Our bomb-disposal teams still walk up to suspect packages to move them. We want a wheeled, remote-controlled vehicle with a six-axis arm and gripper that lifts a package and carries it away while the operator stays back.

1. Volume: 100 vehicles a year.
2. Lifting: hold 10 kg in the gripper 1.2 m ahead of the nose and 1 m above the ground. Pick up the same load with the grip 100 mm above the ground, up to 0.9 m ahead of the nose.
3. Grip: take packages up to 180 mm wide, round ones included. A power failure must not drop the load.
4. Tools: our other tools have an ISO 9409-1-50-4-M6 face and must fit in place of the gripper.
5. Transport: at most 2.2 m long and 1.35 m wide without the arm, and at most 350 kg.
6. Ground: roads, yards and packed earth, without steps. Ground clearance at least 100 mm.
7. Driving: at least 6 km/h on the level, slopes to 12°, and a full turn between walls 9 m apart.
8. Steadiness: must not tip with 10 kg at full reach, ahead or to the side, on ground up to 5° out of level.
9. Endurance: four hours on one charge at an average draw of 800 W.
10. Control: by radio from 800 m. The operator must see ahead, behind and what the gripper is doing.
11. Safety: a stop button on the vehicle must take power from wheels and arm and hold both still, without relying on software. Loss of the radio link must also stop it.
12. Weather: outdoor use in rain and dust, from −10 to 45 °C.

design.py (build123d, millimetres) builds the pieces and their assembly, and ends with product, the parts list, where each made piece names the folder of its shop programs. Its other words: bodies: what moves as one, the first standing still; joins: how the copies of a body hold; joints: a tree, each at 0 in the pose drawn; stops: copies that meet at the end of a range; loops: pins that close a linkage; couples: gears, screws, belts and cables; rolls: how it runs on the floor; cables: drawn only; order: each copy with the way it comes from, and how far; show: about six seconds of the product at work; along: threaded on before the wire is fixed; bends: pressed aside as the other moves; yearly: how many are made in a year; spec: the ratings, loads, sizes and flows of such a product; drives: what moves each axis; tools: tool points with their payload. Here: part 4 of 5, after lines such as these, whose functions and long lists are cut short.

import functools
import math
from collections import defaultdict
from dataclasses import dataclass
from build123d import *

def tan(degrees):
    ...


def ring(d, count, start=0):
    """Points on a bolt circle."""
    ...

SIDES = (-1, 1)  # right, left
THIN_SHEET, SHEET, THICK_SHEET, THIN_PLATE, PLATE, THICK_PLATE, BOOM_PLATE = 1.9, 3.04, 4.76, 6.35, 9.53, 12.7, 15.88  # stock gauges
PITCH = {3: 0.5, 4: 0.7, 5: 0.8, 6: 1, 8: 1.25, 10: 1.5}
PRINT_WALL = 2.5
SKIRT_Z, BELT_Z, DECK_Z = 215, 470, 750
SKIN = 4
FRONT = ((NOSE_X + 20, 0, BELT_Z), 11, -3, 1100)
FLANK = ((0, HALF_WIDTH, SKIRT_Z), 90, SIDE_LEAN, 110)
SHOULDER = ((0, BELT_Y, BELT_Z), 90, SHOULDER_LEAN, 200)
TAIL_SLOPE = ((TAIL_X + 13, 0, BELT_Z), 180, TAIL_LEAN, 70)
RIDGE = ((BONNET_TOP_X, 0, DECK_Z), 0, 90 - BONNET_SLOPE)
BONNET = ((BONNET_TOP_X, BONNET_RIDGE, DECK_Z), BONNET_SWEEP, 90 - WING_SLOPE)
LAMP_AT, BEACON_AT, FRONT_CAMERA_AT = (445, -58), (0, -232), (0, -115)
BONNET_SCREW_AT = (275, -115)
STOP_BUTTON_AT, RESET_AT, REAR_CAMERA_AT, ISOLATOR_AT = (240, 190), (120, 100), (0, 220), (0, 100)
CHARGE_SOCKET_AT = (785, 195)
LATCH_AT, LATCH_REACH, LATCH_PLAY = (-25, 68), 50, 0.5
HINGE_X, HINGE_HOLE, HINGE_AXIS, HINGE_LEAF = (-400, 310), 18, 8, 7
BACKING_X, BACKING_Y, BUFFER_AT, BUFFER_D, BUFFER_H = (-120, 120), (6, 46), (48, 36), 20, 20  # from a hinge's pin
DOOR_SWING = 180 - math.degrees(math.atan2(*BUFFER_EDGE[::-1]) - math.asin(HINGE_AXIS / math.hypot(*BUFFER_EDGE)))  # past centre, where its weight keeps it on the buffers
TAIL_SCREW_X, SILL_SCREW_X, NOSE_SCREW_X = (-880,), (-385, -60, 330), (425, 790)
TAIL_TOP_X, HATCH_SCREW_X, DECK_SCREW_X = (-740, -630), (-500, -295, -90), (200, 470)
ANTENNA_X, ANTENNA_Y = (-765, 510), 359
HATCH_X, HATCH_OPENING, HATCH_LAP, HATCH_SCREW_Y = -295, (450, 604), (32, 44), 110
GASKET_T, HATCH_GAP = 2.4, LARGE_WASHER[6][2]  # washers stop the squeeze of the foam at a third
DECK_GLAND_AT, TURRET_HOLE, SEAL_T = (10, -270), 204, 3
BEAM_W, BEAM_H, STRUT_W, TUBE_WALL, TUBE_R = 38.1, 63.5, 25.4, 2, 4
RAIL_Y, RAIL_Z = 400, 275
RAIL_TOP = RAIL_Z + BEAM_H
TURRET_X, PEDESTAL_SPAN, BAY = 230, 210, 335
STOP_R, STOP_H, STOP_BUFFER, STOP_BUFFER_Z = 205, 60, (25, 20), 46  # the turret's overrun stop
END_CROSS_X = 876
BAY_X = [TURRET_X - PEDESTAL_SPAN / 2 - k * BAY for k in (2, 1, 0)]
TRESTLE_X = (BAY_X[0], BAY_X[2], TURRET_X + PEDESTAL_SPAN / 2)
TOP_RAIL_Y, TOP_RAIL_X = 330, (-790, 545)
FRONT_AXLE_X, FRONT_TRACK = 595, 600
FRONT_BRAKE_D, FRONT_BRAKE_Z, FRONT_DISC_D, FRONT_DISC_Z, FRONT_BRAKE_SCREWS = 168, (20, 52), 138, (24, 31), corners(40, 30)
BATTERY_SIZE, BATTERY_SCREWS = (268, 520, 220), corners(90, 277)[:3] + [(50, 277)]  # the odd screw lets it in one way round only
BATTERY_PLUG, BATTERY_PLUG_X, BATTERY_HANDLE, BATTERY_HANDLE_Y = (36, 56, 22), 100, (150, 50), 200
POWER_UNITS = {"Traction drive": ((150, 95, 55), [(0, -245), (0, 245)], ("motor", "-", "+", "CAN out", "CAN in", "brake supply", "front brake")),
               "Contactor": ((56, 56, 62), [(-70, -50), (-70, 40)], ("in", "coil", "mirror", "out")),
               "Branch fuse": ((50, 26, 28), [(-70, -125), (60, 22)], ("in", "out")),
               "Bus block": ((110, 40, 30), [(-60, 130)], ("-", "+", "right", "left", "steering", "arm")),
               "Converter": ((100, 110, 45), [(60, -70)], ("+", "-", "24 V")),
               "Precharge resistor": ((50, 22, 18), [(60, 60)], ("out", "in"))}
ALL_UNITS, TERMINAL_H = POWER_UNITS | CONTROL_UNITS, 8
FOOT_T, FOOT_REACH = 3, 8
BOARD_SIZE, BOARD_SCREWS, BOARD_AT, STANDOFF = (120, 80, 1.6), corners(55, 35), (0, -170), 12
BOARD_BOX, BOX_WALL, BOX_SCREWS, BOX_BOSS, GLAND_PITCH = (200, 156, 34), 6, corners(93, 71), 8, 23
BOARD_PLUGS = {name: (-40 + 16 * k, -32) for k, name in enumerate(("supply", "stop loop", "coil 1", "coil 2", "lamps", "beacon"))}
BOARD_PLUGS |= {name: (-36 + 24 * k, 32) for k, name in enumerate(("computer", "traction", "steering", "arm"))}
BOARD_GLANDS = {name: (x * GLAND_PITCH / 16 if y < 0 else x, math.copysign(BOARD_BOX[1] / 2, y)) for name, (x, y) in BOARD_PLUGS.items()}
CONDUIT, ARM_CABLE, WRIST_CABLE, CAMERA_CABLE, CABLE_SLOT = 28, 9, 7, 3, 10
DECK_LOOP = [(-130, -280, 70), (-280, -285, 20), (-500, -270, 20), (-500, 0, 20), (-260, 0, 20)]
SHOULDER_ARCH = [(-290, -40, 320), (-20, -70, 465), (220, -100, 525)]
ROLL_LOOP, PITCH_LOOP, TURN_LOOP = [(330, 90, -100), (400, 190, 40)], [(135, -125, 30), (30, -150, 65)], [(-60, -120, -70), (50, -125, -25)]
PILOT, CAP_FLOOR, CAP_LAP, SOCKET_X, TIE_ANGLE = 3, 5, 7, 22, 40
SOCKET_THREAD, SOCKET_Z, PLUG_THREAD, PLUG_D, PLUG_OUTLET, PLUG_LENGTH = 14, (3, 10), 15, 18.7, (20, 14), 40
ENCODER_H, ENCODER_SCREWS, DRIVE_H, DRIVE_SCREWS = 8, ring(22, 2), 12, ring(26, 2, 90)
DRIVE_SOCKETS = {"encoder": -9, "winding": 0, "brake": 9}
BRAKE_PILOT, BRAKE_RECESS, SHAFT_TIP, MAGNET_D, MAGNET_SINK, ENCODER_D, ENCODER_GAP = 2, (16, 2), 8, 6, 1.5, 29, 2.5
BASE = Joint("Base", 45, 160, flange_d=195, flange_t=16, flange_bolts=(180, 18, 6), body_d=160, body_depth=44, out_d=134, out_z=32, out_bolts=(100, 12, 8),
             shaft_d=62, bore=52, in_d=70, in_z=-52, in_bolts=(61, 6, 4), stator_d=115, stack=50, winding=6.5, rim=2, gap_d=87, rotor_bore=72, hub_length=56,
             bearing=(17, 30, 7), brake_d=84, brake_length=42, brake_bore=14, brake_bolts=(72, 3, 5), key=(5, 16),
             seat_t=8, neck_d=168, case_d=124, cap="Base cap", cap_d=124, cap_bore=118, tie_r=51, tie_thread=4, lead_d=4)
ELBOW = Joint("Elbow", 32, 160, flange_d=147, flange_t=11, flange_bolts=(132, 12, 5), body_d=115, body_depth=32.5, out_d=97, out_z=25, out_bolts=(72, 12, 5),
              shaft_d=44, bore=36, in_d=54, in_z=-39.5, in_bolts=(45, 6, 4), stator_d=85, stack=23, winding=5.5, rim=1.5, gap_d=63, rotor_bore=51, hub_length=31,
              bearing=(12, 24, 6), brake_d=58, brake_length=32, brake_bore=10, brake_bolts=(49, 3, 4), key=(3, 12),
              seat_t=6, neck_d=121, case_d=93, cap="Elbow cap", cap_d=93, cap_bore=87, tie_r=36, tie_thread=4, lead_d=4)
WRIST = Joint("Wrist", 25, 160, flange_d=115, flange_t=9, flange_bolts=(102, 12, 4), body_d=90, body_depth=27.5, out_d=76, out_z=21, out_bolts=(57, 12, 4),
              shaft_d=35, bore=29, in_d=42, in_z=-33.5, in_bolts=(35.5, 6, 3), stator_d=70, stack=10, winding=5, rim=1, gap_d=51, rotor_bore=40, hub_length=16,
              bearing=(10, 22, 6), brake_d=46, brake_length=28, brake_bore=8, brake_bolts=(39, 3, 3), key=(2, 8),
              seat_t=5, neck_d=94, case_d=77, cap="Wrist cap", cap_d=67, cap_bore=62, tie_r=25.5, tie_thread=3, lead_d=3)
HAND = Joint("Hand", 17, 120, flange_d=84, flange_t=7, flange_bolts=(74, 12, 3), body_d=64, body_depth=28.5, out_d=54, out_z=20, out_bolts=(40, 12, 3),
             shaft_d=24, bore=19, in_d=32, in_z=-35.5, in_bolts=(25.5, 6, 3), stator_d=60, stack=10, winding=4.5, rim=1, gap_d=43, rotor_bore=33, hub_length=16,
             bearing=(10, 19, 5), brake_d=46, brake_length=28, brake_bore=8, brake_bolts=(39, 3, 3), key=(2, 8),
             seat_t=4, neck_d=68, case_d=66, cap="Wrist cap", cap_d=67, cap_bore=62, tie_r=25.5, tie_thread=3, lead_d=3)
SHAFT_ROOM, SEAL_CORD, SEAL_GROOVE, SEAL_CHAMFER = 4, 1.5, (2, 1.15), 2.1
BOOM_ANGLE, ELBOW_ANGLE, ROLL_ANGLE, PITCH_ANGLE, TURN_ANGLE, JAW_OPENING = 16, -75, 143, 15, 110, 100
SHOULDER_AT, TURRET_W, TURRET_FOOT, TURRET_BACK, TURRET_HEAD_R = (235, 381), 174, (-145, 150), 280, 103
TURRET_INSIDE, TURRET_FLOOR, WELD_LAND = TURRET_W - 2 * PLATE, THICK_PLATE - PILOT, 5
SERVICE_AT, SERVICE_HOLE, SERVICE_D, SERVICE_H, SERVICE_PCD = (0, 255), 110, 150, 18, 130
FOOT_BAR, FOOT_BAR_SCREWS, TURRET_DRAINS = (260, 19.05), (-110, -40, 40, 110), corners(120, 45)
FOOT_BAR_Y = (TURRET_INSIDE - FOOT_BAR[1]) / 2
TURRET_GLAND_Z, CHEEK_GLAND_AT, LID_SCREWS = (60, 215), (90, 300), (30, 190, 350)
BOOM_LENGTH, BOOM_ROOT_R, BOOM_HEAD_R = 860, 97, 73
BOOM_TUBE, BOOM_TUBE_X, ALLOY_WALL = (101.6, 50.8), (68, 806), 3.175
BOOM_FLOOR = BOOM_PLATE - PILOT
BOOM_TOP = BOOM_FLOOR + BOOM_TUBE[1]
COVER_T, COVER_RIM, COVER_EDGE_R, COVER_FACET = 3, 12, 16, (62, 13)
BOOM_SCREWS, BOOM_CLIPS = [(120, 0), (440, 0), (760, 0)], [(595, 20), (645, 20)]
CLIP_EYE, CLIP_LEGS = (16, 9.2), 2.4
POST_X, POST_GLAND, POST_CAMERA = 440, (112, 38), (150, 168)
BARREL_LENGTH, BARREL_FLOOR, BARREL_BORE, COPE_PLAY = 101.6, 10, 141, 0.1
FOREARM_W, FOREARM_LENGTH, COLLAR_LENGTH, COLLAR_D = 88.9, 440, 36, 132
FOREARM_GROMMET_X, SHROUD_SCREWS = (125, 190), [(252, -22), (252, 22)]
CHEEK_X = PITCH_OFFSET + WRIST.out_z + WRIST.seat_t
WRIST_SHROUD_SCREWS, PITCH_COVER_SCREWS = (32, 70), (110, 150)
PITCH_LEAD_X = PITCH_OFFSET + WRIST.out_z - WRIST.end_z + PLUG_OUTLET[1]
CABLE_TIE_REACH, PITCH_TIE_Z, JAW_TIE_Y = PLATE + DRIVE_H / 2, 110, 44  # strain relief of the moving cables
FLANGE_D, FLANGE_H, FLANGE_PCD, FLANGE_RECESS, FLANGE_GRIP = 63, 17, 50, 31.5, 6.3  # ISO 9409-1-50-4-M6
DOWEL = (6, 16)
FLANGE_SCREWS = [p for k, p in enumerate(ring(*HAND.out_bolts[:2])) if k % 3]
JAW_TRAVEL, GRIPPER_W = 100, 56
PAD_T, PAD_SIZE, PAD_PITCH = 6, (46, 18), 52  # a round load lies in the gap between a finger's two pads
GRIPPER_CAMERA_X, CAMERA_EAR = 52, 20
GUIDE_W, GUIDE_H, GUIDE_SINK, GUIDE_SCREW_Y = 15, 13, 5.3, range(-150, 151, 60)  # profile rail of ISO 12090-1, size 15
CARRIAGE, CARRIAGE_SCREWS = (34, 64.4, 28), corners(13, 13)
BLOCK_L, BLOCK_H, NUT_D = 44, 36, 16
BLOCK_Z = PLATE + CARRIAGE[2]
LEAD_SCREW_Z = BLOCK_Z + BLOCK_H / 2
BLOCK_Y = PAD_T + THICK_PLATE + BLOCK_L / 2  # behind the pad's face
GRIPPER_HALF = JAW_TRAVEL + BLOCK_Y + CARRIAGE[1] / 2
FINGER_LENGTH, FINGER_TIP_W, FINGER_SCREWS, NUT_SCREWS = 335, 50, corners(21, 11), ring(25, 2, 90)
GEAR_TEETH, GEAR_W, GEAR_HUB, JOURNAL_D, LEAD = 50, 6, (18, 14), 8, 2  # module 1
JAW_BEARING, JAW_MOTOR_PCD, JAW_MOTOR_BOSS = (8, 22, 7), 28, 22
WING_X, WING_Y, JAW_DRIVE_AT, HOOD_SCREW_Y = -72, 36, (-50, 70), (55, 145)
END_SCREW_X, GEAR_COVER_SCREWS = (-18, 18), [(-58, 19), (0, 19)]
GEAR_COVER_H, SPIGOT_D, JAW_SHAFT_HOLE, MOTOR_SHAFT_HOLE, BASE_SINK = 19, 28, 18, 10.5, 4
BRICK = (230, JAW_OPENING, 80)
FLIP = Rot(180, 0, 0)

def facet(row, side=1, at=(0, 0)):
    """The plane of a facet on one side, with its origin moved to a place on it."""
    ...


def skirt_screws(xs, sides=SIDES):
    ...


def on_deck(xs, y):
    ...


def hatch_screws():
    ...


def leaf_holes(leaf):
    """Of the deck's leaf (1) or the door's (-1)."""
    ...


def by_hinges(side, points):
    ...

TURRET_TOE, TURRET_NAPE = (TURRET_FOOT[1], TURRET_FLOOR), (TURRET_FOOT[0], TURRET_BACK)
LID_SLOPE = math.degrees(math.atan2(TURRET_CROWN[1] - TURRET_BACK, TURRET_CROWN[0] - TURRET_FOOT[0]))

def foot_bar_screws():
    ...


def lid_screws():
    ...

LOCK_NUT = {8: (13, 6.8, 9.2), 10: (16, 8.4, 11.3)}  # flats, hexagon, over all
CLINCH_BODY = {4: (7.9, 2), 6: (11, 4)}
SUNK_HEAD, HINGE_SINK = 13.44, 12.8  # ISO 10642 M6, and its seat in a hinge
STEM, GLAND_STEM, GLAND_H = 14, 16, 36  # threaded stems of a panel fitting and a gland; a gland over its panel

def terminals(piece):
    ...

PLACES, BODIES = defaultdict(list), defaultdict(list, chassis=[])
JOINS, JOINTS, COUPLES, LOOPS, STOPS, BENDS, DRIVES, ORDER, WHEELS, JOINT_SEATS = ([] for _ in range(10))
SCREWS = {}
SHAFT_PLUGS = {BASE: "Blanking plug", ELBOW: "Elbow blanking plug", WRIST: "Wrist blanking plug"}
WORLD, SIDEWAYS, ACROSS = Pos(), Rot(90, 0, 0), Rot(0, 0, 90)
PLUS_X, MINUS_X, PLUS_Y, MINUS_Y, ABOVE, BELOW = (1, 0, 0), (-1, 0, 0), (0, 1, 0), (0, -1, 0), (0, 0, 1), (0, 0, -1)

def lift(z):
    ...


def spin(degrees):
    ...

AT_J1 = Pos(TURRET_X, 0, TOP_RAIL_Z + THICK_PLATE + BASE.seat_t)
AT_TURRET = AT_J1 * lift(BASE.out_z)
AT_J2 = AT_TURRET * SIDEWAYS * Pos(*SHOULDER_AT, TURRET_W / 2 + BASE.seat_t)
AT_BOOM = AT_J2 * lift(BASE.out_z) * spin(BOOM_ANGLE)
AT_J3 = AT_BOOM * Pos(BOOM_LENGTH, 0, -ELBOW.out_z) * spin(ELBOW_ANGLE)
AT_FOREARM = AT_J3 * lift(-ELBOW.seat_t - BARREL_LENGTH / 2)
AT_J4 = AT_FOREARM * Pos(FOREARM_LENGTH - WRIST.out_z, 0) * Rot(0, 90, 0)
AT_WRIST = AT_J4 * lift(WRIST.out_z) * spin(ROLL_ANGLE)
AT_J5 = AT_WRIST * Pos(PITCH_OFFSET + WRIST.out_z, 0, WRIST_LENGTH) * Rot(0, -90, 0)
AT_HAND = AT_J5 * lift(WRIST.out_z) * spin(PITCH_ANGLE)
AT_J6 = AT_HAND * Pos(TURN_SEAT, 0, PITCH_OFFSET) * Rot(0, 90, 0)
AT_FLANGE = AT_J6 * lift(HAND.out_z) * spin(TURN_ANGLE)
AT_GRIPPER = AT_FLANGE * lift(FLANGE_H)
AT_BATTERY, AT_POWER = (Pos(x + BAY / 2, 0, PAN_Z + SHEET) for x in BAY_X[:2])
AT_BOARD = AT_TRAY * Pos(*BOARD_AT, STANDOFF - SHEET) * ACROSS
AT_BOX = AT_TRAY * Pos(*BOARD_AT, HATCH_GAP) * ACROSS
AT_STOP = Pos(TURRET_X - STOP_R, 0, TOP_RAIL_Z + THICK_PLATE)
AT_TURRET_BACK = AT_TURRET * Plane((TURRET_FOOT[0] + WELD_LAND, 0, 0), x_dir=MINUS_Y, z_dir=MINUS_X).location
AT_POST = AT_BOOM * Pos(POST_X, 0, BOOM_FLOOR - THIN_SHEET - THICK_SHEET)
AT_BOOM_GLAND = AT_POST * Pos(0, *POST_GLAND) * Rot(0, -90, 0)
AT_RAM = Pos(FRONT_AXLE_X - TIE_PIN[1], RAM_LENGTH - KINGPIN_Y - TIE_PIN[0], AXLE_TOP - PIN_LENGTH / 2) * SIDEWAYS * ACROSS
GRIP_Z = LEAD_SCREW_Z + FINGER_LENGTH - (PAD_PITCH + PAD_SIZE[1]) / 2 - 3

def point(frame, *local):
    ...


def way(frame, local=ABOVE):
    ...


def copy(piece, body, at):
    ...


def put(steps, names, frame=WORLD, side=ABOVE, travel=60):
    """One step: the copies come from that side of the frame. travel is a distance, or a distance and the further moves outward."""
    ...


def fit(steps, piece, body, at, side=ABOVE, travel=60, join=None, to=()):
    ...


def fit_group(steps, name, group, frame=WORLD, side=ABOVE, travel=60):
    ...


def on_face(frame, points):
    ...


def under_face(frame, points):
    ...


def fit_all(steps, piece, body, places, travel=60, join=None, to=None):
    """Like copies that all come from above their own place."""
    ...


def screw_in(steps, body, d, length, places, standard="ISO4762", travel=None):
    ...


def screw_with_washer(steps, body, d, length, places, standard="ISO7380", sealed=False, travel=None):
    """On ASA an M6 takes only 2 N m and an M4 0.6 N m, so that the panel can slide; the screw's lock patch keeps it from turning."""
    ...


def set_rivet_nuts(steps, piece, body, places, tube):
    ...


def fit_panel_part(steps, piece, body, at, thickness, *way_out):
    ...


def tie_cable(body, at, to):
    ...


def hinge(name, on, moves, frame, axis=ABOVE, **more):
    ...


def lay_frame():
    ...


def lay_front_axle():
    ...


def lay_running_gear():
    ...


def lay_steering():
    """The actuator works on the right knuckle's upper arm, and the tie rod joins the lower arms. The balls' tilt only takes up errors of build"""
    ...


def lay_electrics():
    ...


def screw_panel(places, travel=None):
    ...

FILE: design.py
def lay_shell():
    def located(planes):
        return [p.location for p in planes]

    def fit_lamp(steps, base, lens, at):
        parts = [copy(base, "chassis", at), copy(lens, "chassis", at)]
        put(steps, parts, at, ABOVE, 2 * STEM)
        fit(steps, "Panel nut", "chassis", at * lift(-SKIN) * FLIP, ABOVE, STEM)

    steps = []
    deck = fit(steps, "Deck", "chassis", WORLD)
    fit_panel_part(steps, "Conduit gland", "chassis", Pos(*DECK_GLAND_AT, DECK_Z), SKIN)
    for at in located(on_deck(ANTENNA_X[1:], ANTENNA_Y)):
        fit_panel_part(steps, "Antenna", "chassis", at, SKIN)
    fit_group(ORDER, "deck", steps, WORLD, ABOVE, 100)
    screw_panel(located(on_deck(DECK_SCREW_X, TOP_RAIL_Y)))
    fit(ORDER, "Turret seal", "chassis", Pos(TURRET_X, 0, DECK_Z), ABOVE, 40, "glue", [deck])
    for s in SIDES:
        fit(ORDER, "Turret buffer", "chassis", AT_STOP * Pos(0, s * BEAM_W / 2, STOP_BUFFER_Z) * Rot(-s * 90, 0, 0), ABOVE, 12)
    for s, hand in zip(SIDES, ("right", "left")):
        door, latch, lock = f"{hand} door", f"{hand} latch", facet(FLANK, s, LATCH_AT).location
        fit(ORDER, "Sill", "chassis", facet(FLANK, s).location * (lift(-SKIN) if s < 0 else lift(THICK_SHEET - SKIN) * Rot(0, 180, 0)), (0, 0, -s), 10)
        screw_panel([at * lift(THICK_SHEET - SKIN) for at in located(skirt_screws(SILL_SCREW_X, [s]))])
        steps = []
        panel = fit(steps, f"{hand.title()} door", door, WORLD)
        catch = [copy("Latch housing", door, lock), copy("Latch handle", latch, lock)]
        put(steps, catch, lock, ABOVE, 20)
        fit(steps, "Panel nut", door, lock * lift(-SKIN) * FLIP, ABOVE, STEM + 2)
        fit_group(ORDER, door, steps, lock, ABOVE, 200)
        fit(ORDER, "Latch tongue", latch, lock, BELOW, 15)
        screw_in(ORDER, latch, 6, 10, [lock * lift(-STEM - 3.1) * FLIP])
        for at in located(by_hinges(s, [(0, 0)])):
            leaves = [copy("Hinge deck leaf", "chassis", at), copy("Hinge door leaf", door, at)]
            put(ORDER, leaves, at, ABOVE, 10)
            for leaf, body in ((1, "chassis"), (-1, door)):
                fit(ORDER, "Hinge backing", body, at * spin(90 - leaf * 90) * lift(-SKIN - THIN_PLATE), BELOW, 10)
                screw_in(ORDER, body, 6, 18, on_face(at * lift(HINGE_LEAF + (SUNK_HEAD - HINGE_SINK) / 2), leaf_holes(leaf)), "ISO10642")
            buffer = fit(ORDER, "Door buffer", "chassis", at * Pos(*BUFFER_AT), ABOVE, 12)
        hinge(door, "chassis", door, Pos(*point(at, 0, 0, HINGE_AXIS)), (s, 0, 0), range=[0, DOOR_SWING], after={latch: 90}, holds_by=leaves)  # both of its torque hinges hold it
        STOPS.append({"joint": door, "at": DOOR_SWING, "between": [panel, buffer]})  # shut, it lies on the sill's three outriggers
        hinge(latch, door, latch, lock, range=[0, 90], holds_by=catch)
    steps = []
    fit(steps, "Tail", "chassis", WORLD)
    for piece, planes in (("Stop button", [facet(TAIL_SLOPE, s, STOP_BUTTON_AT) for s in SIDES]), ("Button camera", [facet(TAIL_SLOPE, 1, REAR_CAMERA_AT)]), ("Isolator", [facet(TAIL_SLOPE, 1, ISOLATOR_AT)]),
                          ("Reset button", [facet(TAIL_SLOPE, 1, RESET_AT)]), ("Charge socket", [facet(SHOULDER, -1, CHARGE_SOCKET_AT)]), ("Antenna", on_deck(ANTENNA_X[:1], ANTENNA_Y))):
        for at in located(planes):
            fit_panel_part(steps, piece, "chassis", at, SKIN)
    fit_group(ORDER, "tail", steps, WORLD, ABOVE, (3, (-400, 0, 0)))
    screw_panel(located(on_deck(TAIL_TOP_X, TOP_RAIL_Y)))
    steps = []
    fit(steps, "Nose", "chassis", WORLD)
    for s in SIDES:
        fit_lamp(steps, "Lamp bezel", "Lamp lens", facet(FRONT, s, LAMP_AT).location)
    fit_lamp(steps, "Beacon base", "Beacon lens", facet(RIDGE, 1, BEACON_AT).location)
    fit_panel_part(steps, "Driving camera", "chassis", facet(RIDGE, 1, FRONT_CAMERA_AT).location, SKIN)
    fit_group(ORDER, "nose", steps, WORLD, PLUS_X, 650)
    for s in SIDES:
        screw_panel(located(skirt_screws(TAIL_SCREW_X + NOSE_SCREW_X, [s])))
        screw_panel(located([facet(BONNET, s, BONNET_SCREW_AT)]))
    fit(ORDER, "Hatch gasket", "chassis", Pos(HATCH_X, 0, DECK_Z), ABOVE, 60, "glue", [deck])
    fit_all(ORDER, "Large washer M6", "chassis", located(hatch_screws()), 5)
    fit(ORDER, "Hatch", "chassis", Pos(HATCH_X, 0, DECK_Z + HATCH_GAP))
    screw_with_washer(ORDER, "chassis", 6, 20, [at * lift(HATCH_GAP + SHEET) for at in located(hatch_screws())], sealed=True)


def sockets(j, at, heading=0):
    return [at * Pos(x, y, j.end_z) * spin(heading) * FLIP for x, y in ring(2 * SOCKET_X, 2)]


def build_joint(name, j, at, turned, housed, output):
    """One joint, built on the bench. turned: its output against its housing."""
    steps, shaft, case, cap, rotor = [], [], [], [], f"{name} rotor"
    gear = [copy(f"{j.name} reducer housing", housed, at), copy(f"{j.name} reducer output", output, at * spin(turned)), copy(f"{j.name} reducer input", rotor, at)]
    put(steps, gear)
    fit(steps, f"{j.name} flange seal", housed, at * lift(-0.4 * SEAL_CORD), BELOW, -j.in_z)
    hub = fit(shaft, f"{j.name} rotor shaft", rotor, at)
    magnets = fit(shaft, f"{j.name} motor rotor", rotor, at * lift(j.rotor_z), BELOW, j.in_z - j.tail_z, "glue", [hub])
    rings = [copy(f"{j.name} tail bearing {part} ring", body, at * lift(j.floor_z - 1 - j.bearing[2])) for part, body in (("inner", rotor), ("outer", housed))]
    put(shaft, rings, at, BELOW, j.floor_z - j.tail_z + 6)
    fit_group(steps, rotor, shaft, at, BELOW, 10)
    screw_in(steps, rotor, j.in_bolts[2], j.in_grip + 4, under_face(at * lift(j.in_z - j.in_grip), ring(*j.in_bolts[:2])))
    fit(steps, f"{j.name} brake key", rotor, at * Pos(j.brake_bore / 2, 0, j.key_z), PLUS_X, 6)
    housing = fit(case, f"{j.name} motor housing", housed, at)
    stator = fit(case, f"{j.name} motor stator", housed, at * lift(j.stack_z), ABOVE, -j.floor_z, "glue", [housing])
    fit_group(steps, f"{name} stator", case, at, BELOW, -j.tail_z + 6)
    JOINS.extend([[rings[0], hub, "press"], [rings[1], housing, "glue"]])
    put(steps, [copy(f"{j.name} brake", housed, at * lift(j.brake_z)), copy(f"{j.name} brake disc", rotor, at * lift(j.brake_z))], at, BELOW, j.brake_length + 6)
    screw_in(steps, housed, j.brake_bolts[2], 5 * round((j.brake_length + 8) / 5), under_face(at * lift(j.tail_z), ring(*j.brake_bolts[:2], 30)))
    fit(steps, "Encoder seat", housed, at * lift(j.tail_z) * FLIP, ABOVE, 8)
    fit(steps, "Encoder magnet", rotor, at * lift(j.tail_z - ENCODER_GAP) * FLIP, ABOVE, 8, "glue", [hub])
    fit(steps, "Encoder", housed, at * lift(j.tail_z - ENCODER_GAP) * FLIP, ABOVE, 8)
    screw_in(steps, housed, 3, 16, under_face(at * lift(j.tail_z - ENCODER_GAP - ENCODER_H), ENCODER_SCREWS))
    fit(steps, f"{j.cap} seal", housed, at * lift(j.back_z + 2.5 + SEAL_GROOVE[0] / 2), BELOW, j.back_z - j.end_z)
    fit(cap, j.cap, housed, at * lift(j.end_z))
    fit_all(cap, "Bus socket", housed, sockets(j, at), 10)
    fit(cap, "Servo drive", housed, at * lift(j.end_z + CAP_FLOOR), ABOVE, j.back_z - j.end_z + CAP_LAP)
    screw_with_washer(cap, housed, 3, 10, under_face(at * lift(j.end_z), DRIVE_SCREWS), "ISO4762", sealed=True)
    fit_group(steps, f"{name} cap", cap, at, BELOW, j.back_z - j.end_z)
    screw_with_washer(steps, housed, j.tie_thread, 5 * round((j.back_z - j.end_z + 8) / 5), under_face(at * lift(j.end_z), j.ties), "ISO4762", sealed=True)
    hinge(rotor, housed, rotor, at)
    JOINT_SEATS.append((housed, at, j))
    COUPLES.append({"follows": rotor, "drive": name, "ratio": -j.ratio, "between": [gear[2], gear[1]], "unit": True})
    return steps, [stator, magnets]


def flange_screws(steps, body, j, at, length):
    screw_in(steps, body, j.flange_bolts[2], length, on_face(at * lift(j.flange_t), ring(*j.flange_bolts[:2])))


def output_screws(steps, body, j, face, length, plate):
    """The screws of a link on a reducer's output, and the plug that shuts the hollow shaft."""
    screw_in(steps, body, j.out_bolts[2], length, on_face(face, ring(*j.out_bolts[:2])))
    fit(steps, SHAFT_PLUGS[j], body, face, ABOVE, 12, "press", [plate])


def arm_axis(name, on, moves, at, span, motor, rated, peak, speed, axis=ABOVE):
    hinge(name, on, moves, at, axis, range=span)
    DRIVES.append({"joint": name, "by": motor, "rated": rated, "peak": peak, "speed": speed, "brake": True})


# Ratings: motor x ratio x 60%, and no more than the reducer's largest average torque, which holds at these input speeds of 160 to 900 rpm.
def lay_turret_joint():
    steps, motor = build_joint("turret", BASE, AT_J1, 0, "chassis", "turret")
    fit_all(steps, "Straight bus plug", "chassis", sockets(BASE, AT_J1), 10)
    fit_group(ORDER, "turret joint", steps, AT_J1, ABOVE, 260)
    flange_screws(ORDER, "chassis", BASE, AT_J1, 35)
    arm_axis("turret", "chassis", "turret", AT_J1, [-160, 160], motor, 402, 882, 12)


def lay_turret():
    steps, side = [], AT_TURRET * SIDEWAYS
    base = fit(ORDER, "Turret base", "turret", AT_TURRET)
    output_screws(ORDER, "turret", BASE, AT_TURRET * lift(TURRET_FLOOR), 20, base)
    front = fit(steps, "Turret front", "turret", AT_TURRET)
    cheeks = []
    for s, piece, z in ((-1, "Turret drive cheek", TURRET_INSIDE / 2), (1, "Turret far cheek", -TURRET_W / 2)):
        cheeks.append(fit(steps, piece, "turret", side * lift(z), (0, 0, -s), 20, "weld", [front]))
        fit(steps, "Turret foot", "turret", AT_TURRET * Pos(0, s * FOOT_BAR_Y, TURRET_FLOOR + FOOT_BAR[1] / 2), BELOW, 30, "weld", cheeks[-1:])
    fit(steps, "Turret back", "turret", AT_TURRET_BACK * lift(-SHEET), ABOVE, 20, "weld", cheeks)
    for z in TURRET_GLAND_Z:
        fit_panel_part(steps, "Conduit gland", "turret", AT_TURRET_BACK * Pos(0, z), SHEET)
    fit_group(ORDER, "turret", steps, AT_TURRET, ABOVE, 60)
    screw_in(ORDER, "turret", 8, 30, on_face(AT_TURRET * lift(TURRET_FLOOR + FOOT_BAR[1]), foot_bar_screws()), travel=480)
    for s in SIDES:
        fit_panel_part(ORDER, "Conduit gland", "turret", side * Pos(CHEEK_GLAND_AT[0], CHEEK_GLAND_AT[1] + s * SOCKET_X, -TURRET_W / 2) * FLIP, PLATE, (0, 0, 300))
    steps, motor = build_joint("shoulder", BASE, AT_J2, BOOM_ANGLE, "turret", "boom")
    fit_group(ORDER, "shoulder joint", steps, AT_J2, ABOVE, 240)
    flange_screws(ORDER, "turret", BASE, AT_J2, 35)
    fit_all(ORDER, "Angled bus plug", "turret", sockets(BASE, AT_J2, -90), 10)
    arm_axis("shoulder", "turret", "boom", AT_J2, [-20 - BOOM_ANGLE, 130 - BOOM_ANGLE], motor, 630, 882, 6)
    lid = AT_TURRET * Pos(TURRET_NAPE[0], 0, TURRET_NAPE[1]) * Rot(0, -LID_SLOPE, 0)
    fit(ORDER, "Turret lid", "turret", lid)
    screw_in(ORDER, "turret", 4, 10, on_face(lid * lift(SHEET), lid_screws()), "ISO7380")
    service = side * Pos(*SERVICE_AT, TURRET_W / 2)
    fit(ORDER, "Service cover", "turret", service)
    screw_in(ORDER, "turret", 4, 16, on_face(service * lift(6), ring(SERVICE_PCD, 6)), "ISO7380")

def lay_boom_and_forearm():
    steps, head = [], AT_BOOM * Pos(BOOM_LENGTH, 0)
    tube = fit(steps, "Boom tube", "boom", AT_BOOM * lift(BOOM_FLOOR + BOOM_TUBE[1] / 2))
    root_plate = fit(steps, "Boom root plate", "boom", AT_BOOM, BELOW, 10, "weld", [tube])
    head_plate = fit(steps, "Boom head plate", "boom", head * spin(180), BELOW, 20, "weld", [tube])
    back = fit(steps, "Boom back", "boom", AT_BOOM * lift(BOOM_FLOOR - THIN_SHEET), BELOW, 20, "weld", [tube])
    fit(steps, "Camera post", "boom", AT_POST, BELOW, 70, "weld", [back])
    for places in (on_face(AT_BOOM * lift(BOOM_TOP), BOOM_SCREWS), under_face(AT_BOOM * lift(BOOM_FLOOR), BOOM_CLIPS)):
        set_rivet_nuts(steps, "Flush rivet nut M4", "boom", places, tube)
    fit_panel_part(steps, "Conduit gland", "boom", AT_BOOM_GLAND, THICK_SHEET)
    fit(steps, "Boom camera", "boom", AT_POST * Pos(*POST_CAMERA, THICK_SHEET))
    screw_in(steps, "boom", 3, 10, under_face(AT_POST * Pos(*POST_CAMERA), ring(26, 2)))
    clips = under_face(AT_BOOM * lift(BOOM_FLOOR - THIN_SHEET), BOOM_CLIPS)
    fit_all(steps, "Cable clip", "boom", clips)
    screw_with_washer(steps, "boom", 4, 14, [at * lift(CLIP_LEGS) for at in clips])
    fit_group(ORDER, "boom", steps, AT_BOOM, ABOVE, 30)
    output_screws(ORDER, "boom", BASE, AT_BOOM * lift(BOOM_FLOOR), 22, root_plate)

    steps = []
    barrel = fit(steps, "Elbow barrel", "forearm", AT_J3 * lift(-ELBOW.seat_t))
    fit(steps, "Barrel end", "forearm", AT_FOREARM * lift(3 - BARREL_LENGTH / 2), BELOW, 10, "weld", [barrel])
    tube = fit(steps, "Forearm tube", "forearm", AT_FOREARM, PLUS_X, 20, "weld", [barrel])
    fit(steps, "Roll collar", "forearm", AT_J4 * lift(-WRIST.seat_t), ABOVE, 10, "weld", [tube])
    fit_all(steps, "Grommet", "forearm", under_face(AT_FOREARM * lift(-FOREARM_W / 2), [(x, 0) for x in FOREARM_GROMMET_X]), 8, "snap", tube)
    joint, motor = build_joint("elbow", ELBOW, AT_J3, -ELBOW_ANGLE, "forearm", "boom")
    fit_group(steps, "elbow joint", joint, AT_J3, ABOVE, 180)
    flange_screws(steps, "forearm", ELBOW, AT_J3, 25)
    fit_all(steps, "Angled bus plug", "forearm", sockets(ELBOW, AT_J3, -90), 10)
    arm_axis("elbow", "boom", "forearm", AT_J3, [ELBOW_ANGLE - 30, ELBOW_ANGLE + 150], motor, 216, 372, 8, BELOW)
    joint, motor = build_joint("forearm roll", WRIST, AT_J4, ROLL_ANGLE, "forearm", "wrist")
    fit_all(joint, "Straight bus plug", "forearm", sockets(WRIST, AT_J4), 10)
    fit_group(steps, "roll joint", joint, AT_J4, ABOVE, 170)
    flange_screws(steps, "forearm", WRIST, AT_J4, 20)
    arm_axis("forearm roll", "forearm", "wrist", AT_J4, [-180 - ROLL_ANGLE, 180 - ROLL_ANGLE], motor, 67, 176, 25)
    for at in (AT_FOREARM, AT_FOREARM * FLIP):
        set_rivet_nuts(steps, "Flush rivet nut M4", "forearm", on_face(at * lift(FOREARM_W / 2), SHROUD_SCREWS), tube)
        fit(steps, "Roll shroud", "forearm", at, ABOVE, 90)
        screw_with_washer(steps, "forearm", 4, 14, on_face(at * lift(FOREARM_W / 2 + COVER_T), SHROUD_SCREWS))
    fit_group(ORDER, "forearm", steps, AT_BOOM, BELOW, 30)
    output_screws(ORDER, "boom", ELBOW, head * lift(BOOM_FLOOR), 18, head_plate)
    fit(ORDER, "Boom cover", "boom", AT_BOOM, ABOVE, 60)
    screw_with_washer(ORDER, "boom", 4, 14, on_face(AT_BOOM * lift(BOOM_TOP + COVER_T), BOOM_SCREWS))


def lay_wrist():
    steps = []
    foot = fit(steps, "Wrist foot", "wrist", AT_WRIST)
    fit(steps, "Wrist cheek", "wrist", AT_J5 * lift(-WRIST.seat_t - THICK_PLATE), PLUS_X, 10, "weld", [foot])
    fit_group(ORDER, "wrist bracket", steps, AT_WRIST, ABOVE, 20)
    output_screws(ORDER, "wrist", WRIST, AT_WRIST * lift(TURRET_FLOOR), 14, foot)
    joint, motor = build_joint("wrist pitch", WRIST, AT_J5 * ACROSS, PITCH_ANGLE, "wrist", "hand")
    fit_group(ORDER, "pitch joint", joint, AT_J5, ABOVE, 150)
    flange_screws(ORDER, "wrist", WRIST, AT_J5, 25)
    fit_all(ORDER, "Angled bus plug", "wrist", sockets(WRIST, AT_J5 * ACROSS, 90), 10)
    arm_axis("wrist pitch", "wrist", "hand", AT_J5, [-90 - PITCH_ANGLE, 90 - PITCH_ANGLE], motor, 67, 176, 20)
    steps = []
    plate = fit(steps, "Hand plate", "hand", AT_HAND)
    fit(steps, "Hand ring", "hand", AT_J6 * lift(-HAND.seat_t - PLATE), MINUS_X, 10, "weld", [plate])
    fit_group(ORDER, "hand bracket", steps, AT_HAND, ABOVE, 10)
    output_screws(ORDER, "hand", WRIST, AT_HAND * lift(PLATE - PILOT), 12, plate)
    joint, motor = build_joint("tool turn", HAND, AT_J6, TURN_ANGLE, "hand", "gripper")
    fit_group(ORDER, "tool joint", joint, AT_J6, ABOVE, 150)
    flange_screws(ORDER, "hand", HAND, AT_J6, 20)
    fit_all(ORDER, "Angled bus plug", "hand", sockets(HAND, AT_J6, -90), 10)
    arm_axis("tool turn", "hand", "gripper", AT_J6, [-180, 180], motor, 24, 54, 45)
    fit(ORDER, "Tool flange", "gripper", AT_FLANGE, ABOVE, 10)
    screw_in(ORDER, "gripper", 3, 10, on_face(AT_FLANGE * lift(FLANGE_GRIP), FLANGE_SCREWS))
    fit(ORDER, "Wrist shroud", "wrist", AT_WRIST, MINUS_X, 170)
    cover = fit(ORDER, "Pitch cover", "wrist", AT_WRIST, PLUS_X, 170)
    for s in SIDES:
        tie_cable("wrist", AT_WRIST * Pos(PITCH_LEAD_X, s * SOCKET_X, PITCH_TIE_Z) * ACROSS, cover)
        places = [AT_WRIST * Pos(CHEEK_X + THICK_PLATE / 2, s * (WRIST.flange_d / 2 + PRINT_WALL), z) * Rot(-s * 90, 0, 0) for z in WRIST_SHROUD_SCREWS + PITCH_COVER_SCREWS]
        screw_in(ORDER, "wrist", 4, 10, places, "ISO7380")


def lay_gripper():
    at, steps = AT_GRIPPER, []
    base = fit(steps, "Gripper base", "gripper", at)
    fit(steps, "Tool spigot", "gripper", at, BELOW, 12, "press", [base])
    fit(steps, "Dowel", "gripper", at * Pos(FLANGE_PCD / 2, 0, -7), BELOW, 12, "press", [base])
    fit_panel_part(steps, "Button camera", "gripper", at * Pos(GRIPPER_CAMERA_X, 0, PLATE), PLATE)
    fit(steps, "Gripper drive", "gripper", at * Pos(*JAW_DRIVE_AT, PLATE))
    screw_in(steps, "gripper", 3, 14, under_face(at * Pos(*JAW_DRIVE_AT), DRIVE_SCREWS))
    fit_group(ORDER, "gripper base", steps, at, ABOVE, 10)
    screw_in(ORDER, "gripper", 6, 14, on_face(at * lift(PLATE - BASE_SINK), ring(FLANGE_PCD, 4, 45)))
    jaws = {"far jaw": at * Pos(0, JAW_OPENING / 2 + BLOCK_Y), "near jaw": at * spin(180) * Pos(0, JAW_OPENING / 2 + BLOCK_Y)}
    guide = [copy("Guide rail", "gripper", at * lift(PLATE))] + [copy("Guide carriage", body, jaw * lift(PLATE)) for body, jaw in jaws.items()]
    put(ORDER, guide, at)
    seat, covered = at * lift(PLATE + GUIDE_H - GUIDE_SINK), GUIDE_SCREW_Y[-2]
    screw_in(ORDER, "gripper", 4, 16, on_face(seat, [(0, y) for y in GUIDE_SCREW_Y if abs(y) != covered]))
    screw_in(ORDER, "gripper", 4, 16, on_face(seat, ring(2 * covered, 2, 90)))
    ORDER[-1]["aside"] = {carriage: way(jaw, (0, 45, 0)) for carriage, jaw in zip(guide[1:], jaws.values())}

    shaft = at * lift(LEAD_SCREW_Z) * Rot(-90, 0, 0)  # z runs along the lead screw toward the gears
    steps, pads = [], []
    fingers = {body: jaw * Pos(0, -BLOCK_L / 2, LEAD_SCREW_Z) * SIDEWAYS for body, jaw in jaws.items()}
    screw, *nuts = [copy("Lead screw", "lead screw", shaft)] + [copy("Lead nut", body, finger) for body, finger in fingers.items()]
    put(steps, [screw, *nuts])
    for body, finger in fingers.items():
        jaw = []
        fit(jaw, "Jaw block", body, jaws[body] * lift(LEAD_SCREW_Z))
        blade = fit(jaw, "Finger", body, finger)
        screw_in(jaw, body, 5, 16, on_face(finger * lift(THICK_PLATE - 5.7), FINGER_SCREWS))
        pads.append(fit_all(jaw, "Finger pad", body, on_face(finger * Pos(0, GRIP_Z - LEAD_SCREW_Z, THICK_PLATE), ring(PAD_PITCH, 2, 90)), 10, "glue", blade)[0])
        fit_group(steps, body, jaw, finger, BELOW, 160)
        screw_in(steps, body, 4, 50, under_face(finger * lift(-BLOCK_L), NUT_SCREWS))
    fit_group(ORDER, "jaws", steps, at)
    for body, jaw in jaws.items():
        screw_in(ORDER, body, 4, 40, on_face(jaw * lift(BLOCK_Z + BLOCK_H), CARRIAGE_SCREWS))
    motor_at, plates = shaft * Pos(-GEAR_TEETH, 0, GRIPPER_HALF), []
    for piece, turn in (("Drive end plate", 0), ("Idle end plate", 180)):
        steps, end = [], at * spin(turn) * Pos(0, GRIPPER_HALF) * SIDEWAYS
        plates.append(fit(steps, piece, "gripper", end))
        rings = [copy(f"Jaw bearing {part} ring", body, end * Pos(0, LEAD_SCREW_Z, -JAW_BEARING[2])) for part, body in (("outer", "gripper"), ("inner", "lead screw"))]
        put(steps, rings, end, ABOVE, 10)
        JOINS.extend([[rings[0], plates[-1], "press"], [rings[1], screw, "press"]])
        if not turn:
            motor = [copy("Jaw gearmotor", "gripper", motor_at), copy("Jaw gearmotor shaft", "jaw motor shaft", motor_at * spin(180 - 180 / GEAR_TEETH))]
            put(steps, motor, end, ABOVE, 30)
            screw_in(steps, "gripper", 3, 12, on_face(motor_at * lift(PLATE - 3.2), ring(JAW_MOTOR_PCD, 4, 45)))
        fit_group(ORDER, piece.lower(), steps, end, BELOW, 140)
        screw_in(ORDER, "gripper", 5, 20, under_face(at * spin(turn), [(x, GRIPPER_HALF + PLATE / 2) for x in END_SCREW_X]))
    gears = []
    for body, place in (("lead screw", shaft * lift(GRIPPER_HALF)), ("jaw motor shaft", motor_at * spin(180 - 180 / GEAR_TEETH))):
        gears.append(fit(ORDER, "Jaw gear", body, place * lift(PLATE + 1), ABOVE, 20))
        screw_in(ORDER, body, 4, 6, [place * Pos(GEAR_HUB[0] / 2, 0, PLATE + GEAR_HUB[1] - 3) * Rot(0, 90, 0)], "ISO4026")
    cover = at * Pos(-GEAR_TEETH, GRIPPER_HALF + PLATE) * spin(180) * SIDEWAYS
    fit(ORDER, "Gear cover", "gripper", cover, ABOVE, 20)
    screw_in(ORDER, "gripper", 4, 10, on_face(cover * lift(FOOT_T), [(-GEAR_TEETH - x, z) for x, z in GEAR_COVER_SCREWS]), "ISO7380")
    tie_cable("gripper", at * Pos(JAW_DRIVE_AT[0], JAW_TIE_Y, CABLE_TIE_REACH) * SIDEWAYS, base)
    fit(ORDER, "Motor hood", "gripper", at, ABOVE, 90)
    screw_in(ORDER, "gripper", 4, 10, [at * Pos(WING_X - PRINT_WALL, y, PLATE / 2) * Rot(0, -90, 0) for y in HOOD_SCREW_Y], "ISO7380")
    fit(ORDER, "Brick", "load", at * lift(GRIP_Z + BRICK[2] / 4), ABOVE, 100)
    JOINTS.append({"name": "load", "type": "slide", "on": "gripper", "moves": "load", "at": point(at, 0, 0, GRIP_Z), "axis": way(at), "range": [0, 100], "loose": True})  # the pads hold it by friction
    for name, body, carriage, plate in zip(("jaws", "near jaw"), jaws, guide[1:], plates):
        JOINTS.append({"name": name, "type": "slide", "on": "gripper", "moves": body, "at": point(jaws[body], 0, 0, PLATE + GUIDE_H / 2), "axis": way(jaws[body], PLUS_Y), "range": [-JAW_OPENING / 2, JAW_TRAVEL - JAW_OPENING / 2]})
        STOPS.append({"joint": name, "at": JAW_TRAVEL - JAW_OPENING / 2, "between": [carriage, plate]})
    STOPS.append({"joint": "jaws", "at": -JAW_OPENING / 2, "between": pads})
    hinge("lead screw", "gripper", "lead screw", shaft)
    hinge("jaw motor shaft", "gripper", "jaw motor shaft", motor_at)
    COUPLES.append({"follows": "lead screw", "drive": "jaws", "ratio": -360 / LEAD, "between": [screw, nuts[0]], "unit": True})
    COUPLES.append({"follows": "near jaw", "drive": "lead screw", "ratio": -LEAD / 360, "between": [nuts[1], screw], "unit": True})
    COUPLES.append({"follows": "jaw motor shaft", "drive": "lead screw", "ratio": -1, "between": gears[::-1]})
    DRIVES.append({"joint": "jaws", "by": motor, "rated": 600, "peak": 900, "speed": 10, "brake": True})  # 300 N at each jaw takes 0.75 N m on the greased screw; the self-locking screw is its only brake


for lay in (lay_frame, lay_front_axle, lay_running_gear, lay_steering, lay_electrics, lay_turret_joint, lay_shell, lay_turret, lay_boom_and_forearm, lay_wrist, lay_gripper):
    lay()


# ================================================================ CABLES
# A cable of several cores is one line, and the ties that hold the looms to the frame are left out
CABLES = []
RED_LEAD = "red plastic"
UNDER_TRAY, OVER_TRAY, TRUNK_Z, RISER_Y = 305, 465, 490, 301
TRUNK_Y, TRUNK_PITCH = 316, 10  # the looms to the tail run outside the battery's way up


def cable(d, *stations, bend=None, finish="black rubber"):
    """Runs from station to station with rounded corners. A station is a point on the chassis, or (body, point)."""
    stations = [s if isinstance(s[0], str) else ("chassis", s) for s in stations]
    points = [Vector(*p) for _, p in stations]
    legs = [b - a for a, b in zip(points, points[1:])]
    room = [leg.length * (0.95 if k in (0, len(legs) - 1) else 0.49) for k, leg in enumerate(legs)]
    through = [(stations[0][0], points[0], legs[0])]
    for k in range(1, len(legs)):
        back = min((bend or 4 * d) * tan(legs[k - 1].get_angle(legs[k]) / 2) + d, room[k - 1], room[k])
        through += [(stations[k][0], points[k] + leg.normalized() * step, leg) for leg, step in ((legs[k - 1], -back), (legs[k], back))]
    through.append((stations[-1][0], points[-1], legs[-1]))
    CABLES.append({"d": d, "finish": finish, "through": [[body, list(p), list(heading.normalized())] for body, p, heading in through]})


def terminal(piece, name, number=0):
    """From a terminal of a cased unit up to the level at which its leads run."""
    x, y, z = point(PLACES[piece][number], *terminals(piece)[name], ALL_UNITS[piece][0][2] + TERMINAL_H)
    return [(x, y, z), (x, y, UNDER_TRAY if piece in POWER_UNITS else OVER_TRAY)]


def board_plug(name):
    """From a plug of the board out through its gland, and up."""
    x, y = BOARD_GLANDS[name]
    inside, out = (point(AT_BOX, x, y + math.copysign(1, y) * step, BOARD_BOX[2] / 2) for step in (-22, 50))
    return [point(AT_BOARD, *BOARD_PLUGS[name], BOARD_SIZE[2] + 2.5), inside, out, (*out[:2], OVER_TRAY - 30)]


def stem(piece, number=0, x=0, length=STEM):
    return [point(PLACES[piece][number], x, 0, -z) for z in (length, length + 55)]


def riser(x, side, top=OVER_TRAY):
    """Up from the power pan, past the edge of the control tray."""
    return [(x, side * RISER_Y, UNDER_TRAY), (x, side * RISER_Y, top)]


def aft(side, lane):
    return [(x, side * (TRUNK_Y + lane * TRUNK_PITCH), TRUNK_Z) for x in (BAY_X[1] - 15, BAY_X[0] - 50)]


def fore(y):
    return [(BAY_X[2] - 10, y, OVER_TRAY), (TRESTLE_X[2] + 80, y, OVER_TRAY)]


def on(body, frame, *points):
    return [(body, point(frame, *p)) for p in points]


def beside(stations, shift):
    """The same way for a thin lead that is tied to a cable."""
    return [(body, list(Vector(*p) + Vector(*shift))) for body, p in stations]


def lay_power_cables():
    def post(side):
        x, y, z = point(AT_BATTERY, BATTERY_PLUG_X, side * BATTERY_PLUG[1] / 4, BATTERY_SIZE[2] + BATTERY_PLUG[2])
        return [(x, y, z), (x, y, OVER_TRAY)]

    def link(d, first, second, **look):
        cable(d, *terminal(*first), *terminal(*second)[::-1], **look)

    cable(8, *post(1), *terminal("Main fuse", "in")[::-1], finish=RED_LEAD)
    cable(8, *terminal("Main fuse", "out"), *aft(1, 1), *stem("Isolator", 0, -6, STEM + 12)[::-1], finish=RED_LEAD)
    cable(8, *terminal("Contactor", "in"), *riser(-140, -1), *aft(-1, 1), *stem("Isolator", 0, 6, STEM + 12)[::-1], finish=RED_LEAD)
    link(8, ("Contactor", "out"), ("Contactor", "in", 1), finish=RED_LEAD)
    link(8, ("Contactor", "out", 1), ("Bus block", "+"), finish=RED_LEAD)
    cable(8, *terminal("Bus block", "-"), *riser(-170, -1), *post(-1)[::-1])
    link(5, ("Main fuse", "out"), ("Charge fuse", "in"), finish=RED_LEAD)
    link(5, ("Charge fuse", "out"), ("Charge diode", "cathode"), finish=RED_LEAD)
    cable(5, *terminal("Charge diode", "anode"), *aft(-1, 5), *stem("Charge socket", 0, -5)[::-1], finish=RED_LEAD)
    cable(5, *terminal("Bus block", "-"), *riser(-155, -1), *aft(-1, 4), *stem("Charge socket", 0, 5)[::-1])
    link(4, ("Branch fuse", "out"), ("Converter", "+"), finish=RED_LEAD)
    link(3, ("Branch fuse", "out", 1), ("Precharge resistor", "in"), finish=RED_LEAD)
    link(3, ("Precharge resistor", "out"), ("Bus block", "arm"), finish=RED_LEAD)
    link(4, ("Bus block", "-"), ("Converter", "-"))
    for number, (side, hand) in enumerate(zip(SIDES, ("right", "left"))):
        link(8, ("Contactor", "in", number), ("Branch fuse", "in", number), finish=RED_LEAD)
        link(6, ("Bus block", hand), ("Traction drive", "+", number), finish=RED_LEAD)
        link(6, ("Bus block", "-"), ("Traction drive", "-", number))
        x, y, z = point(PLACES["Traction gearmotor"][number], 0, 25, 292)
        cable(10, *terminal("Traction drive", "motor", number), *riser(-105, side), *aft(side, 0), (x, y, TRUNK_Z), (x, y, z))
        cable(4, *terminal("Contactor", "coil", number), *riser(55 + 15 * number, -1), *board_plug(f"coil {number + 1}")[::-1])
    cable(4, *terminal("Bus block", "steering"), *riser(20, 1), *terminal("Steering drive", "+")[::-1], finish=RED_LEAD)
    cable(4, *terminal("Bus block", "-"), *riser(10, 1), *terminal("Steering drive", "-")[::-1])


def lay_control_cables():
    cable(8, *terminal("Converter", "24 V"), *riser(20, -1), *terminal("Fuse block", "in")[::-1])
    cable(5, *terminal("Fuse block", "board"), *board_plug("supply")[::-1])
    cable(5, *terminal("Fuse block", "computer"), *terminal("Computer", "supply")[::-1])
    cable(8, *terminal("Fuse block", "relay"), *terminal("Safety relay", "supply")[::-1])
    cable(5, *terminal("Traction drive", "CAN in"), *riser(40, -1), *board_plug("traction")[::-1])
    cable(5, *terminal("Traction drive", "CAN out"), *terminal("Traction drive", "CAN in", 1)[::-1])
    cable(5, *board_plug("computer"), *terminal("Computer", "board")[::-1])
    cable(5, *board_plug("steering"), *terminal("Steering drive", "CAN")[::-1])
    for piece, port in (("Radio", "radio"), ("Inertial unit", "inertial")):
        cable(4, *terminal("Computer", port), *terminal(piece, "computer")[::-1])
    x, y, z = point(AT_RAM, 26, 38, 35)
    cable(6, *terminal("Steering drive", "motor"), *fore(y), (x, y, RAIL_TOP + 40), ("steering actuator", (x, y, z)))
    cable(5, *terminal("Safety relay", "coils"), *board_plug("stop loop")[::-1])
    cable(4, *terminal("Safety relay", "reset"), *aft(1, 5), *stem("Reset button")[::-1])
    cable(5, *terminal("Safety relay", "buttons"), *aft(-1, 2), *stem("Stop button", 0, 5)[::-1])
    cable(5, *stem("Stop button", 0, -5), *stem("Stop button", 1, 5)[::-1])
    cable(5, *terminal("Safety relay", "buttons"), *aft(1, 2), *stem("Stop button", 1, -5)[::-1])
    cable(4, *board_plug("beacon"), *fore(-150), *stem("Beacon base")[::-1])
    cable(5, *terminal("Computer", "front camera"), *fore(150), *stem("Driving camera")[::-1])
    cable(4, *terminal("Computer", "rear camera"), *aft(1, 4), *stem("Button camera")[::-1])
    on_frame = [(x, y, RAIL_TOP + 3) for x, y in ((FRONT_AXLE_X - 80, 0), (END_CROSS_X - 6, 0), (END_CROSS_X - 6, 40 - RAIL_Y))]  # clear of the steered wheels
    cable(4, *board_plug("lamps"), *fore(-95), *on_frame, *stem("Lamp bezel", 0, -4)[::-1])
    cable(4, *stem("Lamp bezel", 0, 4), *[(END_CROSS_X + 6, s * (RAIL_Y - 40), RAIL_TOP + 3) for s in SIDES], *stem("Lamp bezel", 1)[::-1])
    for number, (side, hand) in enumerate(zip(SIDES, ("right", "left"))):
        cable(4, *terminal("Contactor", "mirror", number), *riser(-80 + 15 * number, -1), *terminal("Safety relay", f"mirror {number + 1}")[::-1])
        cable(5, *terminal("Traction drive", "brake supply", number), *riser(-20, side), *terminal("Safety relay", hand)[::-1])
        brake = on(f"{hand} knuckle", PLACES["Front brake"][number] * Pos(0, FRONT_BRAKE_D / 2 - 8, FRONT_BRAKE_Z[1]), (0, 80, 35), (0, 0, 20), (0, 0, 0))
        cable(5, *terminal("Traction drive", "front brake", number), *riser(-5, side), *fore(side * 80), (FRONT_AXLE_X - 70, side * 110, RAIL_TOP + 70), *brake)
        cable(4, *terminal("Inertial unit", hand), *fore(side * 130), *stem("Antenna", number)[::-1])
        cable(4, *terminal("Radio", hand), *aft(side, 3), *stem("Antenna", number + 2)[::-1])


def lay_arm_cables():
    """One hybrid cable from joint to joint, and beside it a coaxial lead to each camera; over the deck and the shoulder they lie in conduit.
    A length that passes glands is threaded with its contacts crimped on, and these are then snapped into the plug."""
    def straight_plug(body, at, j, end, lead):
        return on(body, at * Pos(end * SOCKET_X, 0, j.end_z - PLUG_LENGTH), (0, 0, 0), (0, 0, -lead))

    def angled_plug(body, at, j, end, lead, heading=-1):
        return on(body, at * Pos(end * SOCKET_X, heading * PLUG_OUTLET[0], j.end_z - PLUG_OUTLET[1]), (0, 0, 0), (0, heading * lead, 0))

    def gland(body, number, *heights):
        return on(body, PLACES["Conduit gland"][number], *[(0, 0, z) for z in heights])

    cable(4, *terminal("Bus block", "arm"), *riser(60, 1), *terminal("Junction box", "+")[::-1], finish=RED_LEAD)
    cable(4, *terminal("Bus block", "-"), *riser(72, 1), *terminal("Junction box", "-")[::-1])
    cable(5, *terminal("Safety relay", "arm"), *terminal("Junction box", "brakes")[::-1])
    cable(5, *board_plug("arm"), *terminal("Junction box", "CAN")[::-1])
    cable(ARM_CABLE, *terminal("Junction box", "arm"), (TURRET_X - 50, 130, OVER_TRAY - 40), *straight_plug("chassis", AT_J1, BASE, 1, 85)[::-1])
    loop = gland("chassis", 0, 75) + on("chassis", lift(DECK_Z), *DECK_LOOP) + gland("turret", 1, 170)
    cable(CONDUIT, *gland("chassis", 0, GLAND_H), *loop, *gland("turret", 1, GLAND_H), bend=200)
    cable(ARM_CABLE, *straight_plug("chassis", AT_J1, BASE, -1, 50), (60, -150, 450), *gland("chassis", 0, -200, GLAND_H), *loop, *gland("turret", 1, GLAND_H, -90),
          *gland("turret", 3, -90, 90), *angled_plug("turret", AT_J2, BASE, 1, 110)[::-1], bend=200)
    arch = gland("turret", 2, 110) + on("turret", AT_TURRET, *SHOULDER_ARCH) + gland("boom", 5, 200)
    cable(CONDUIT, *gland("turret", 2, GLAND_H), *arch, *gland("boom", 5, GLAND_H), bend=200)
    clips = [("boom", point(at, x, *CLIP_EYE)) for at, x in zip(PLACES["Cable clip"], (-30, 40))]
    to_elbow = on("boom", AT_BOOM, (POST_X + 95, 85, 25), (POST_X + 100, 80, -20)) + clips + on("boom", AT_BOOM, (BOOM_LENGTH - 130, 30, -190)) + angled_plug("forearm", AT_J3, ELBOW, -1, 70)[::-1]
    cable(ARM_CABLE, *angled_plug("turret", AT_J2, BASE, -1, 50), *gland("turret", 4, 80, -90), *gland("turret", 2, -90, GLAND_H), *arch, *gland("boom", 5, GLAND_H, -45), *to_elbow, bend=200)
    into_forearm = on("forearm", AT_FOREARM, (FOREARM_GROMMET_X[0], -60, -115), (FOREARM_GROMMET_X[0], 0, -100), (FOREARM_GROMMET_X[0], 0, 5))
    roll_loop = on("forearm", AT_FOREARM, (FOREARM_GROMMET_X[1], 0, -5), (FOREARM_GROMMET_X[1], 0, -100), *ROLL_LOOP)
    pitch_loop, turn_loop = on("wrist", AT_WRIST, *PITCH_LOOP), on("hand", AT_J6, *TURN_LOOP)
    cable(ARM_CABLE, *angled_plug("forearm", AT_J3, ELBOW, 1, 45), *into_forearm, *straight_plug("forearm", AT_J4, WRIST, -1, 50)[::-1])
    pitch = AT_J5 * ACROSS
    cable(WRIST_CABLE, *straight_plug("forearm", AT_J4, WRIST, 1, 20), *roll_loop, *angled_plug("wrist", pitch, WRIST, 1, 130, 1)[::-1], bend=60)
    cable(WRIST_CABLE, *angled_plug("wrist", pitch, WRIST, -1, 115, 1), *pitch_loop, *angled_plug("hand", AT_J6, HAND, 1, 60)[::-1], bend=40)
    cable(WRIST_CABLE, *angled_plug("hand", AT_J6, HAND, -1, 50), *turn_loop,
          *on("gripper", AT_GRIPPER * Pos(*JAW_DRIVE_AT, PLATE + DRIVE_H / 2), (-25, -120, -25), (0, -90, 0), (0, -17.5, 0)), bend=40)
    to_boom = gland("chassis", 0, -200, GLAND_H) + loop + gland("turret", 1, GLAND_H, -70) + gland("turret", 2, -70, GLAND_H) + arch + gland("boom", 5, GLAND_H, -45)
    cable(CAMERA_CABLE, *terminal("Computer", "boom camera"), *beside(to_boom, (0, -6, 0)), *on("boom", AT_POST * Pos(*POST_CAMERA, THICK_SHEET + 14), (-60, 0, 0), (-26, 0, 0)), bend=200)
    past_elbow = angled_plug("forearm", AT_J3, ELBOW, -1, 70)[1:] + angled_plug("forearm", AT_J3, ELBOW, 1, 55)[1:]
    past_pitch = angled_plug("wrist", pitch, WRIST, 1, 140, 1)[1:] + angled_plug("wrist", pitch, WRIST, -1, 125, 1)[1:]
    to_gripper = to_boom + to_elbow[:-2] + past_elbow + into_forearm + roll_loop + past_pitch + pitch_loop + angled_plug("hand", AT_J6, HAND, 1, 70)[1:] + turn_loop
    cable(CAMERA_CABLE, *terminal("Computer", "gripper camera"), *beside(to_gripper, (3, 5, 2)),
          *on("gripper", AT_GRIPPER * Pos(GRIPPER_CAMERA_X, 0, PLATE - STEM), (-110, -70, -16), (0, -70, -16), (0, 0, -16), (0, 0, 0)), bend=200)


def lay_joint_leads():
    """Inside each cap the bus runs from socket to socket in full-size cores, with a drop to the servo drive.
    The leads of winding, brake and encoder each lie in a spare turn, so that they are plugged in with the cap held off."""
    z = CAP_FLOOR + DRIVE_H - 2.5
    link = [(SOCKET_X, -2, CAP_FLOOR), (SOCKET_X, -2, z), (SOCKET_X - 2, -9, z), (10, -18, z)]

    def spare_turn(socket, radius, height):
        x = DRIVE_SOCKETS[socket]
        return [(x, 12, z), (x, radius - 2, z)] + [(*p, height) for p in ring(2 * radius, 8, 90)[1:]]

    for body, at, j in JOINT_SEATS:
        cap, brake = at * lift(j.end_z), j.tail_z - j.end_z
        cable(6, *on(body, cap, *link, *[(-x, y, h) for x, y, h in link[::-1]]))
        cable(5, *on(body, cap, (SOCKET_X, 3, CAP_FLOOR), (SOCKET_X, 3, z), (14, 3, z)))
        cable(j.lead_d, *on(body, cap, *spare_turn("winding", 21, 20), (0, j.tie_r, 20), (0, j.tie_r, j.stack_z - j.winding - j.end_z)), finish=RED_LEAD)
        cable(2, *on(body, cap, *spare_turn("brake", 21, 26), (6, 19, 26), (6, 19, brake)))
        cable(2, *on(body, cap, *spare_turn("encoder", 18, 24), (0, 19, 24), (0, ENCODER_D / 2, 24)))
    cable(4, *on("gripper", AT_GRIPPER * Pos(*JAW_DRIVE_AT), (0, 0, PLATE + DRIVE_H), (0, 0, LEAD_SCREW_Z - 18)))


for lay in (lay_power_cables, lay_control_cables, lay_arm_cables, lay_joint_leads):
    lay()


# ================================================================ PARTS LIST
GREEN, DARK_GREEN, FRAME_PAINT, BLACK, ANODISED = "#86a45c paint", "#4c6342 paint", "#2d332b paint", "black plastic", "#25282a anodised aluminium"
STEEL, STRONG_STEEL, ALLOY, SHEET_ALLOY = "mild steel S235", "structural steel S355", "aluminium 6061-T6", "aluminium 5052-H32"
MADE = [
    ("ASA", GREEN, "Nose, Tail, Deck, Left door, Right door, Boom cover, Roll shroud"),
    (SHEET_ALLOY, DARK_GREEN, "Hatch"),
    ("foam", "black rubber", "Hatch gasket, Board gasket"),
    ("rubber EPDM", "black rubber", "Finger pad, Turret seal"),
    (STEEL, FRAME_PAINT, "Rail, Cross tube, Spine, Axle post, Axle beam, Kingpin boss, Actuator lug, Trestle leg, Deck beam, Top rail, Hatch rail, Pedestal plate, Axle plate, Outrigger, Bonnet tab, Bumper bar, Knuckle, Tie rod"),
    (STEEL, FRAME_PAINT, "Front rail, Front cross tube, Axle tie, Bolster, Pivot cheek, Crush sleeve, Stop block, Tow eye"),
    ("steel DC01", FRAME_PAINT, "Front mudguard, Rear mudguard"),
    (SHEET_ALLOY, FRAME_PAINT, "Battery pan, Power pan, Pan end, Control tray, Board cover"),
    ("steel DC01", "#d9d9cc paint", "Rim half"),
    (STRONG_STEEL, "zinc steel", "Hub flange, Rear axle, Inner spacer, Hub spacer, Outer spacer, Actuator post, Tie rod spacer"),
    (STRONG_STEEL, FRAME_PAINT, "Front axle"),
    ("stainless steel 303", "stainless steel", "Kingpin sleeve, Tool spigot"),
    ("steel C45", "blackened steel", "Jaw gear"),
    (ALLOY, ANODISED, "Bearing carrier, Front hub, Encoder seat, Base motor housing, Elbow motor housing, Wrist motor housing, Base cap, Elbow cap"),
    (ALLOY, "#86a45c anodised aluminium", "Hand motor housing, Wrist cap"),
    ("aluminium 7075-T6", "aluminium", "Base rotor shaft, Elbow rotor shaft, Wrist rotor shaft, Hand rotor shaft"),
    (ALLOY, GREEN, "Turret base, Turret foot, Turret drive cheek, Turret far cheek, Boom tube, Boom root plate, Boom head plate, Elbow barrel, Forearm tube, Roll collar, Wrist foot, Wrist cheek, Hand plate, Hand ring"),
    (SHEET_ALLOY, GREEN, "Sill, Turret front, Turret back, Turret lid, Boom back, Camera post, Barrel end"),
    (ALLOY, "anodised aluminium", "Service cover, Tool flange, Hinge backing"),
    (ALLOY, "#e6bf9c anodised aluminium", "Gripper base, Drive end plate, Idle end plate, Jaw block, Finger"),
    ("PA12", GREEN, "Wrist shroud, Pitch cover, Gear cover, Motor hood"),
    ("PA12", "grey plastic", "Board box"),
    ("FR4", "green", "Control board"),
]
PIECES = {name: {"folder": name.lower().replace(" ", "_"), "material": material, "finish": finish} for material, finish, names in MADE for name in names.split(", ")}


def threads(d, points, z0, z1, pitch=None, male=False):
    return [{"male": male, "d": d, "pitch": pitch or PITCH[d], "from": [x, y, z0], "to": [x, y, z1]} for x, y in points]


def buy(piece, name, material, finish, grams, tapped=None, **more):
    PIECES[piece] = {"bought": name, "material": material, "finish": finish, "grams": grams, **({"threads": tapped} if tapped else {}), **more}


CENTRE = [(0, 0)]
STEM_THREAD = threads(22, CENTRE, 0, -STEM, 1.5, male=True)
PIECES |= {piece: {"bought": f"{standard} M{d}x{length}", "finish": "stainless steel" if standard == "ISO7380" else "zinc steel"} for piece, (standard, d, length) in SCREWS.items()}
PIECES |= {f"Lock nut M{d}": {"bought": f"ISO7040 M{d}"} for d in LOCK_NUT} | {f"Clinch nut M{d}": {"bought": f"CLINCH M{d}"} for d in CLINCH_BODY}
PIECES |= {"Board standoff": {"bought": f"STANDOFF M3x{STANDOFF}"}, "Dowel": {"bought": "ISO2338 %dx%d" % DOWEL}, "Jam nut M10": {"bought": "ISO4035 M10"}}
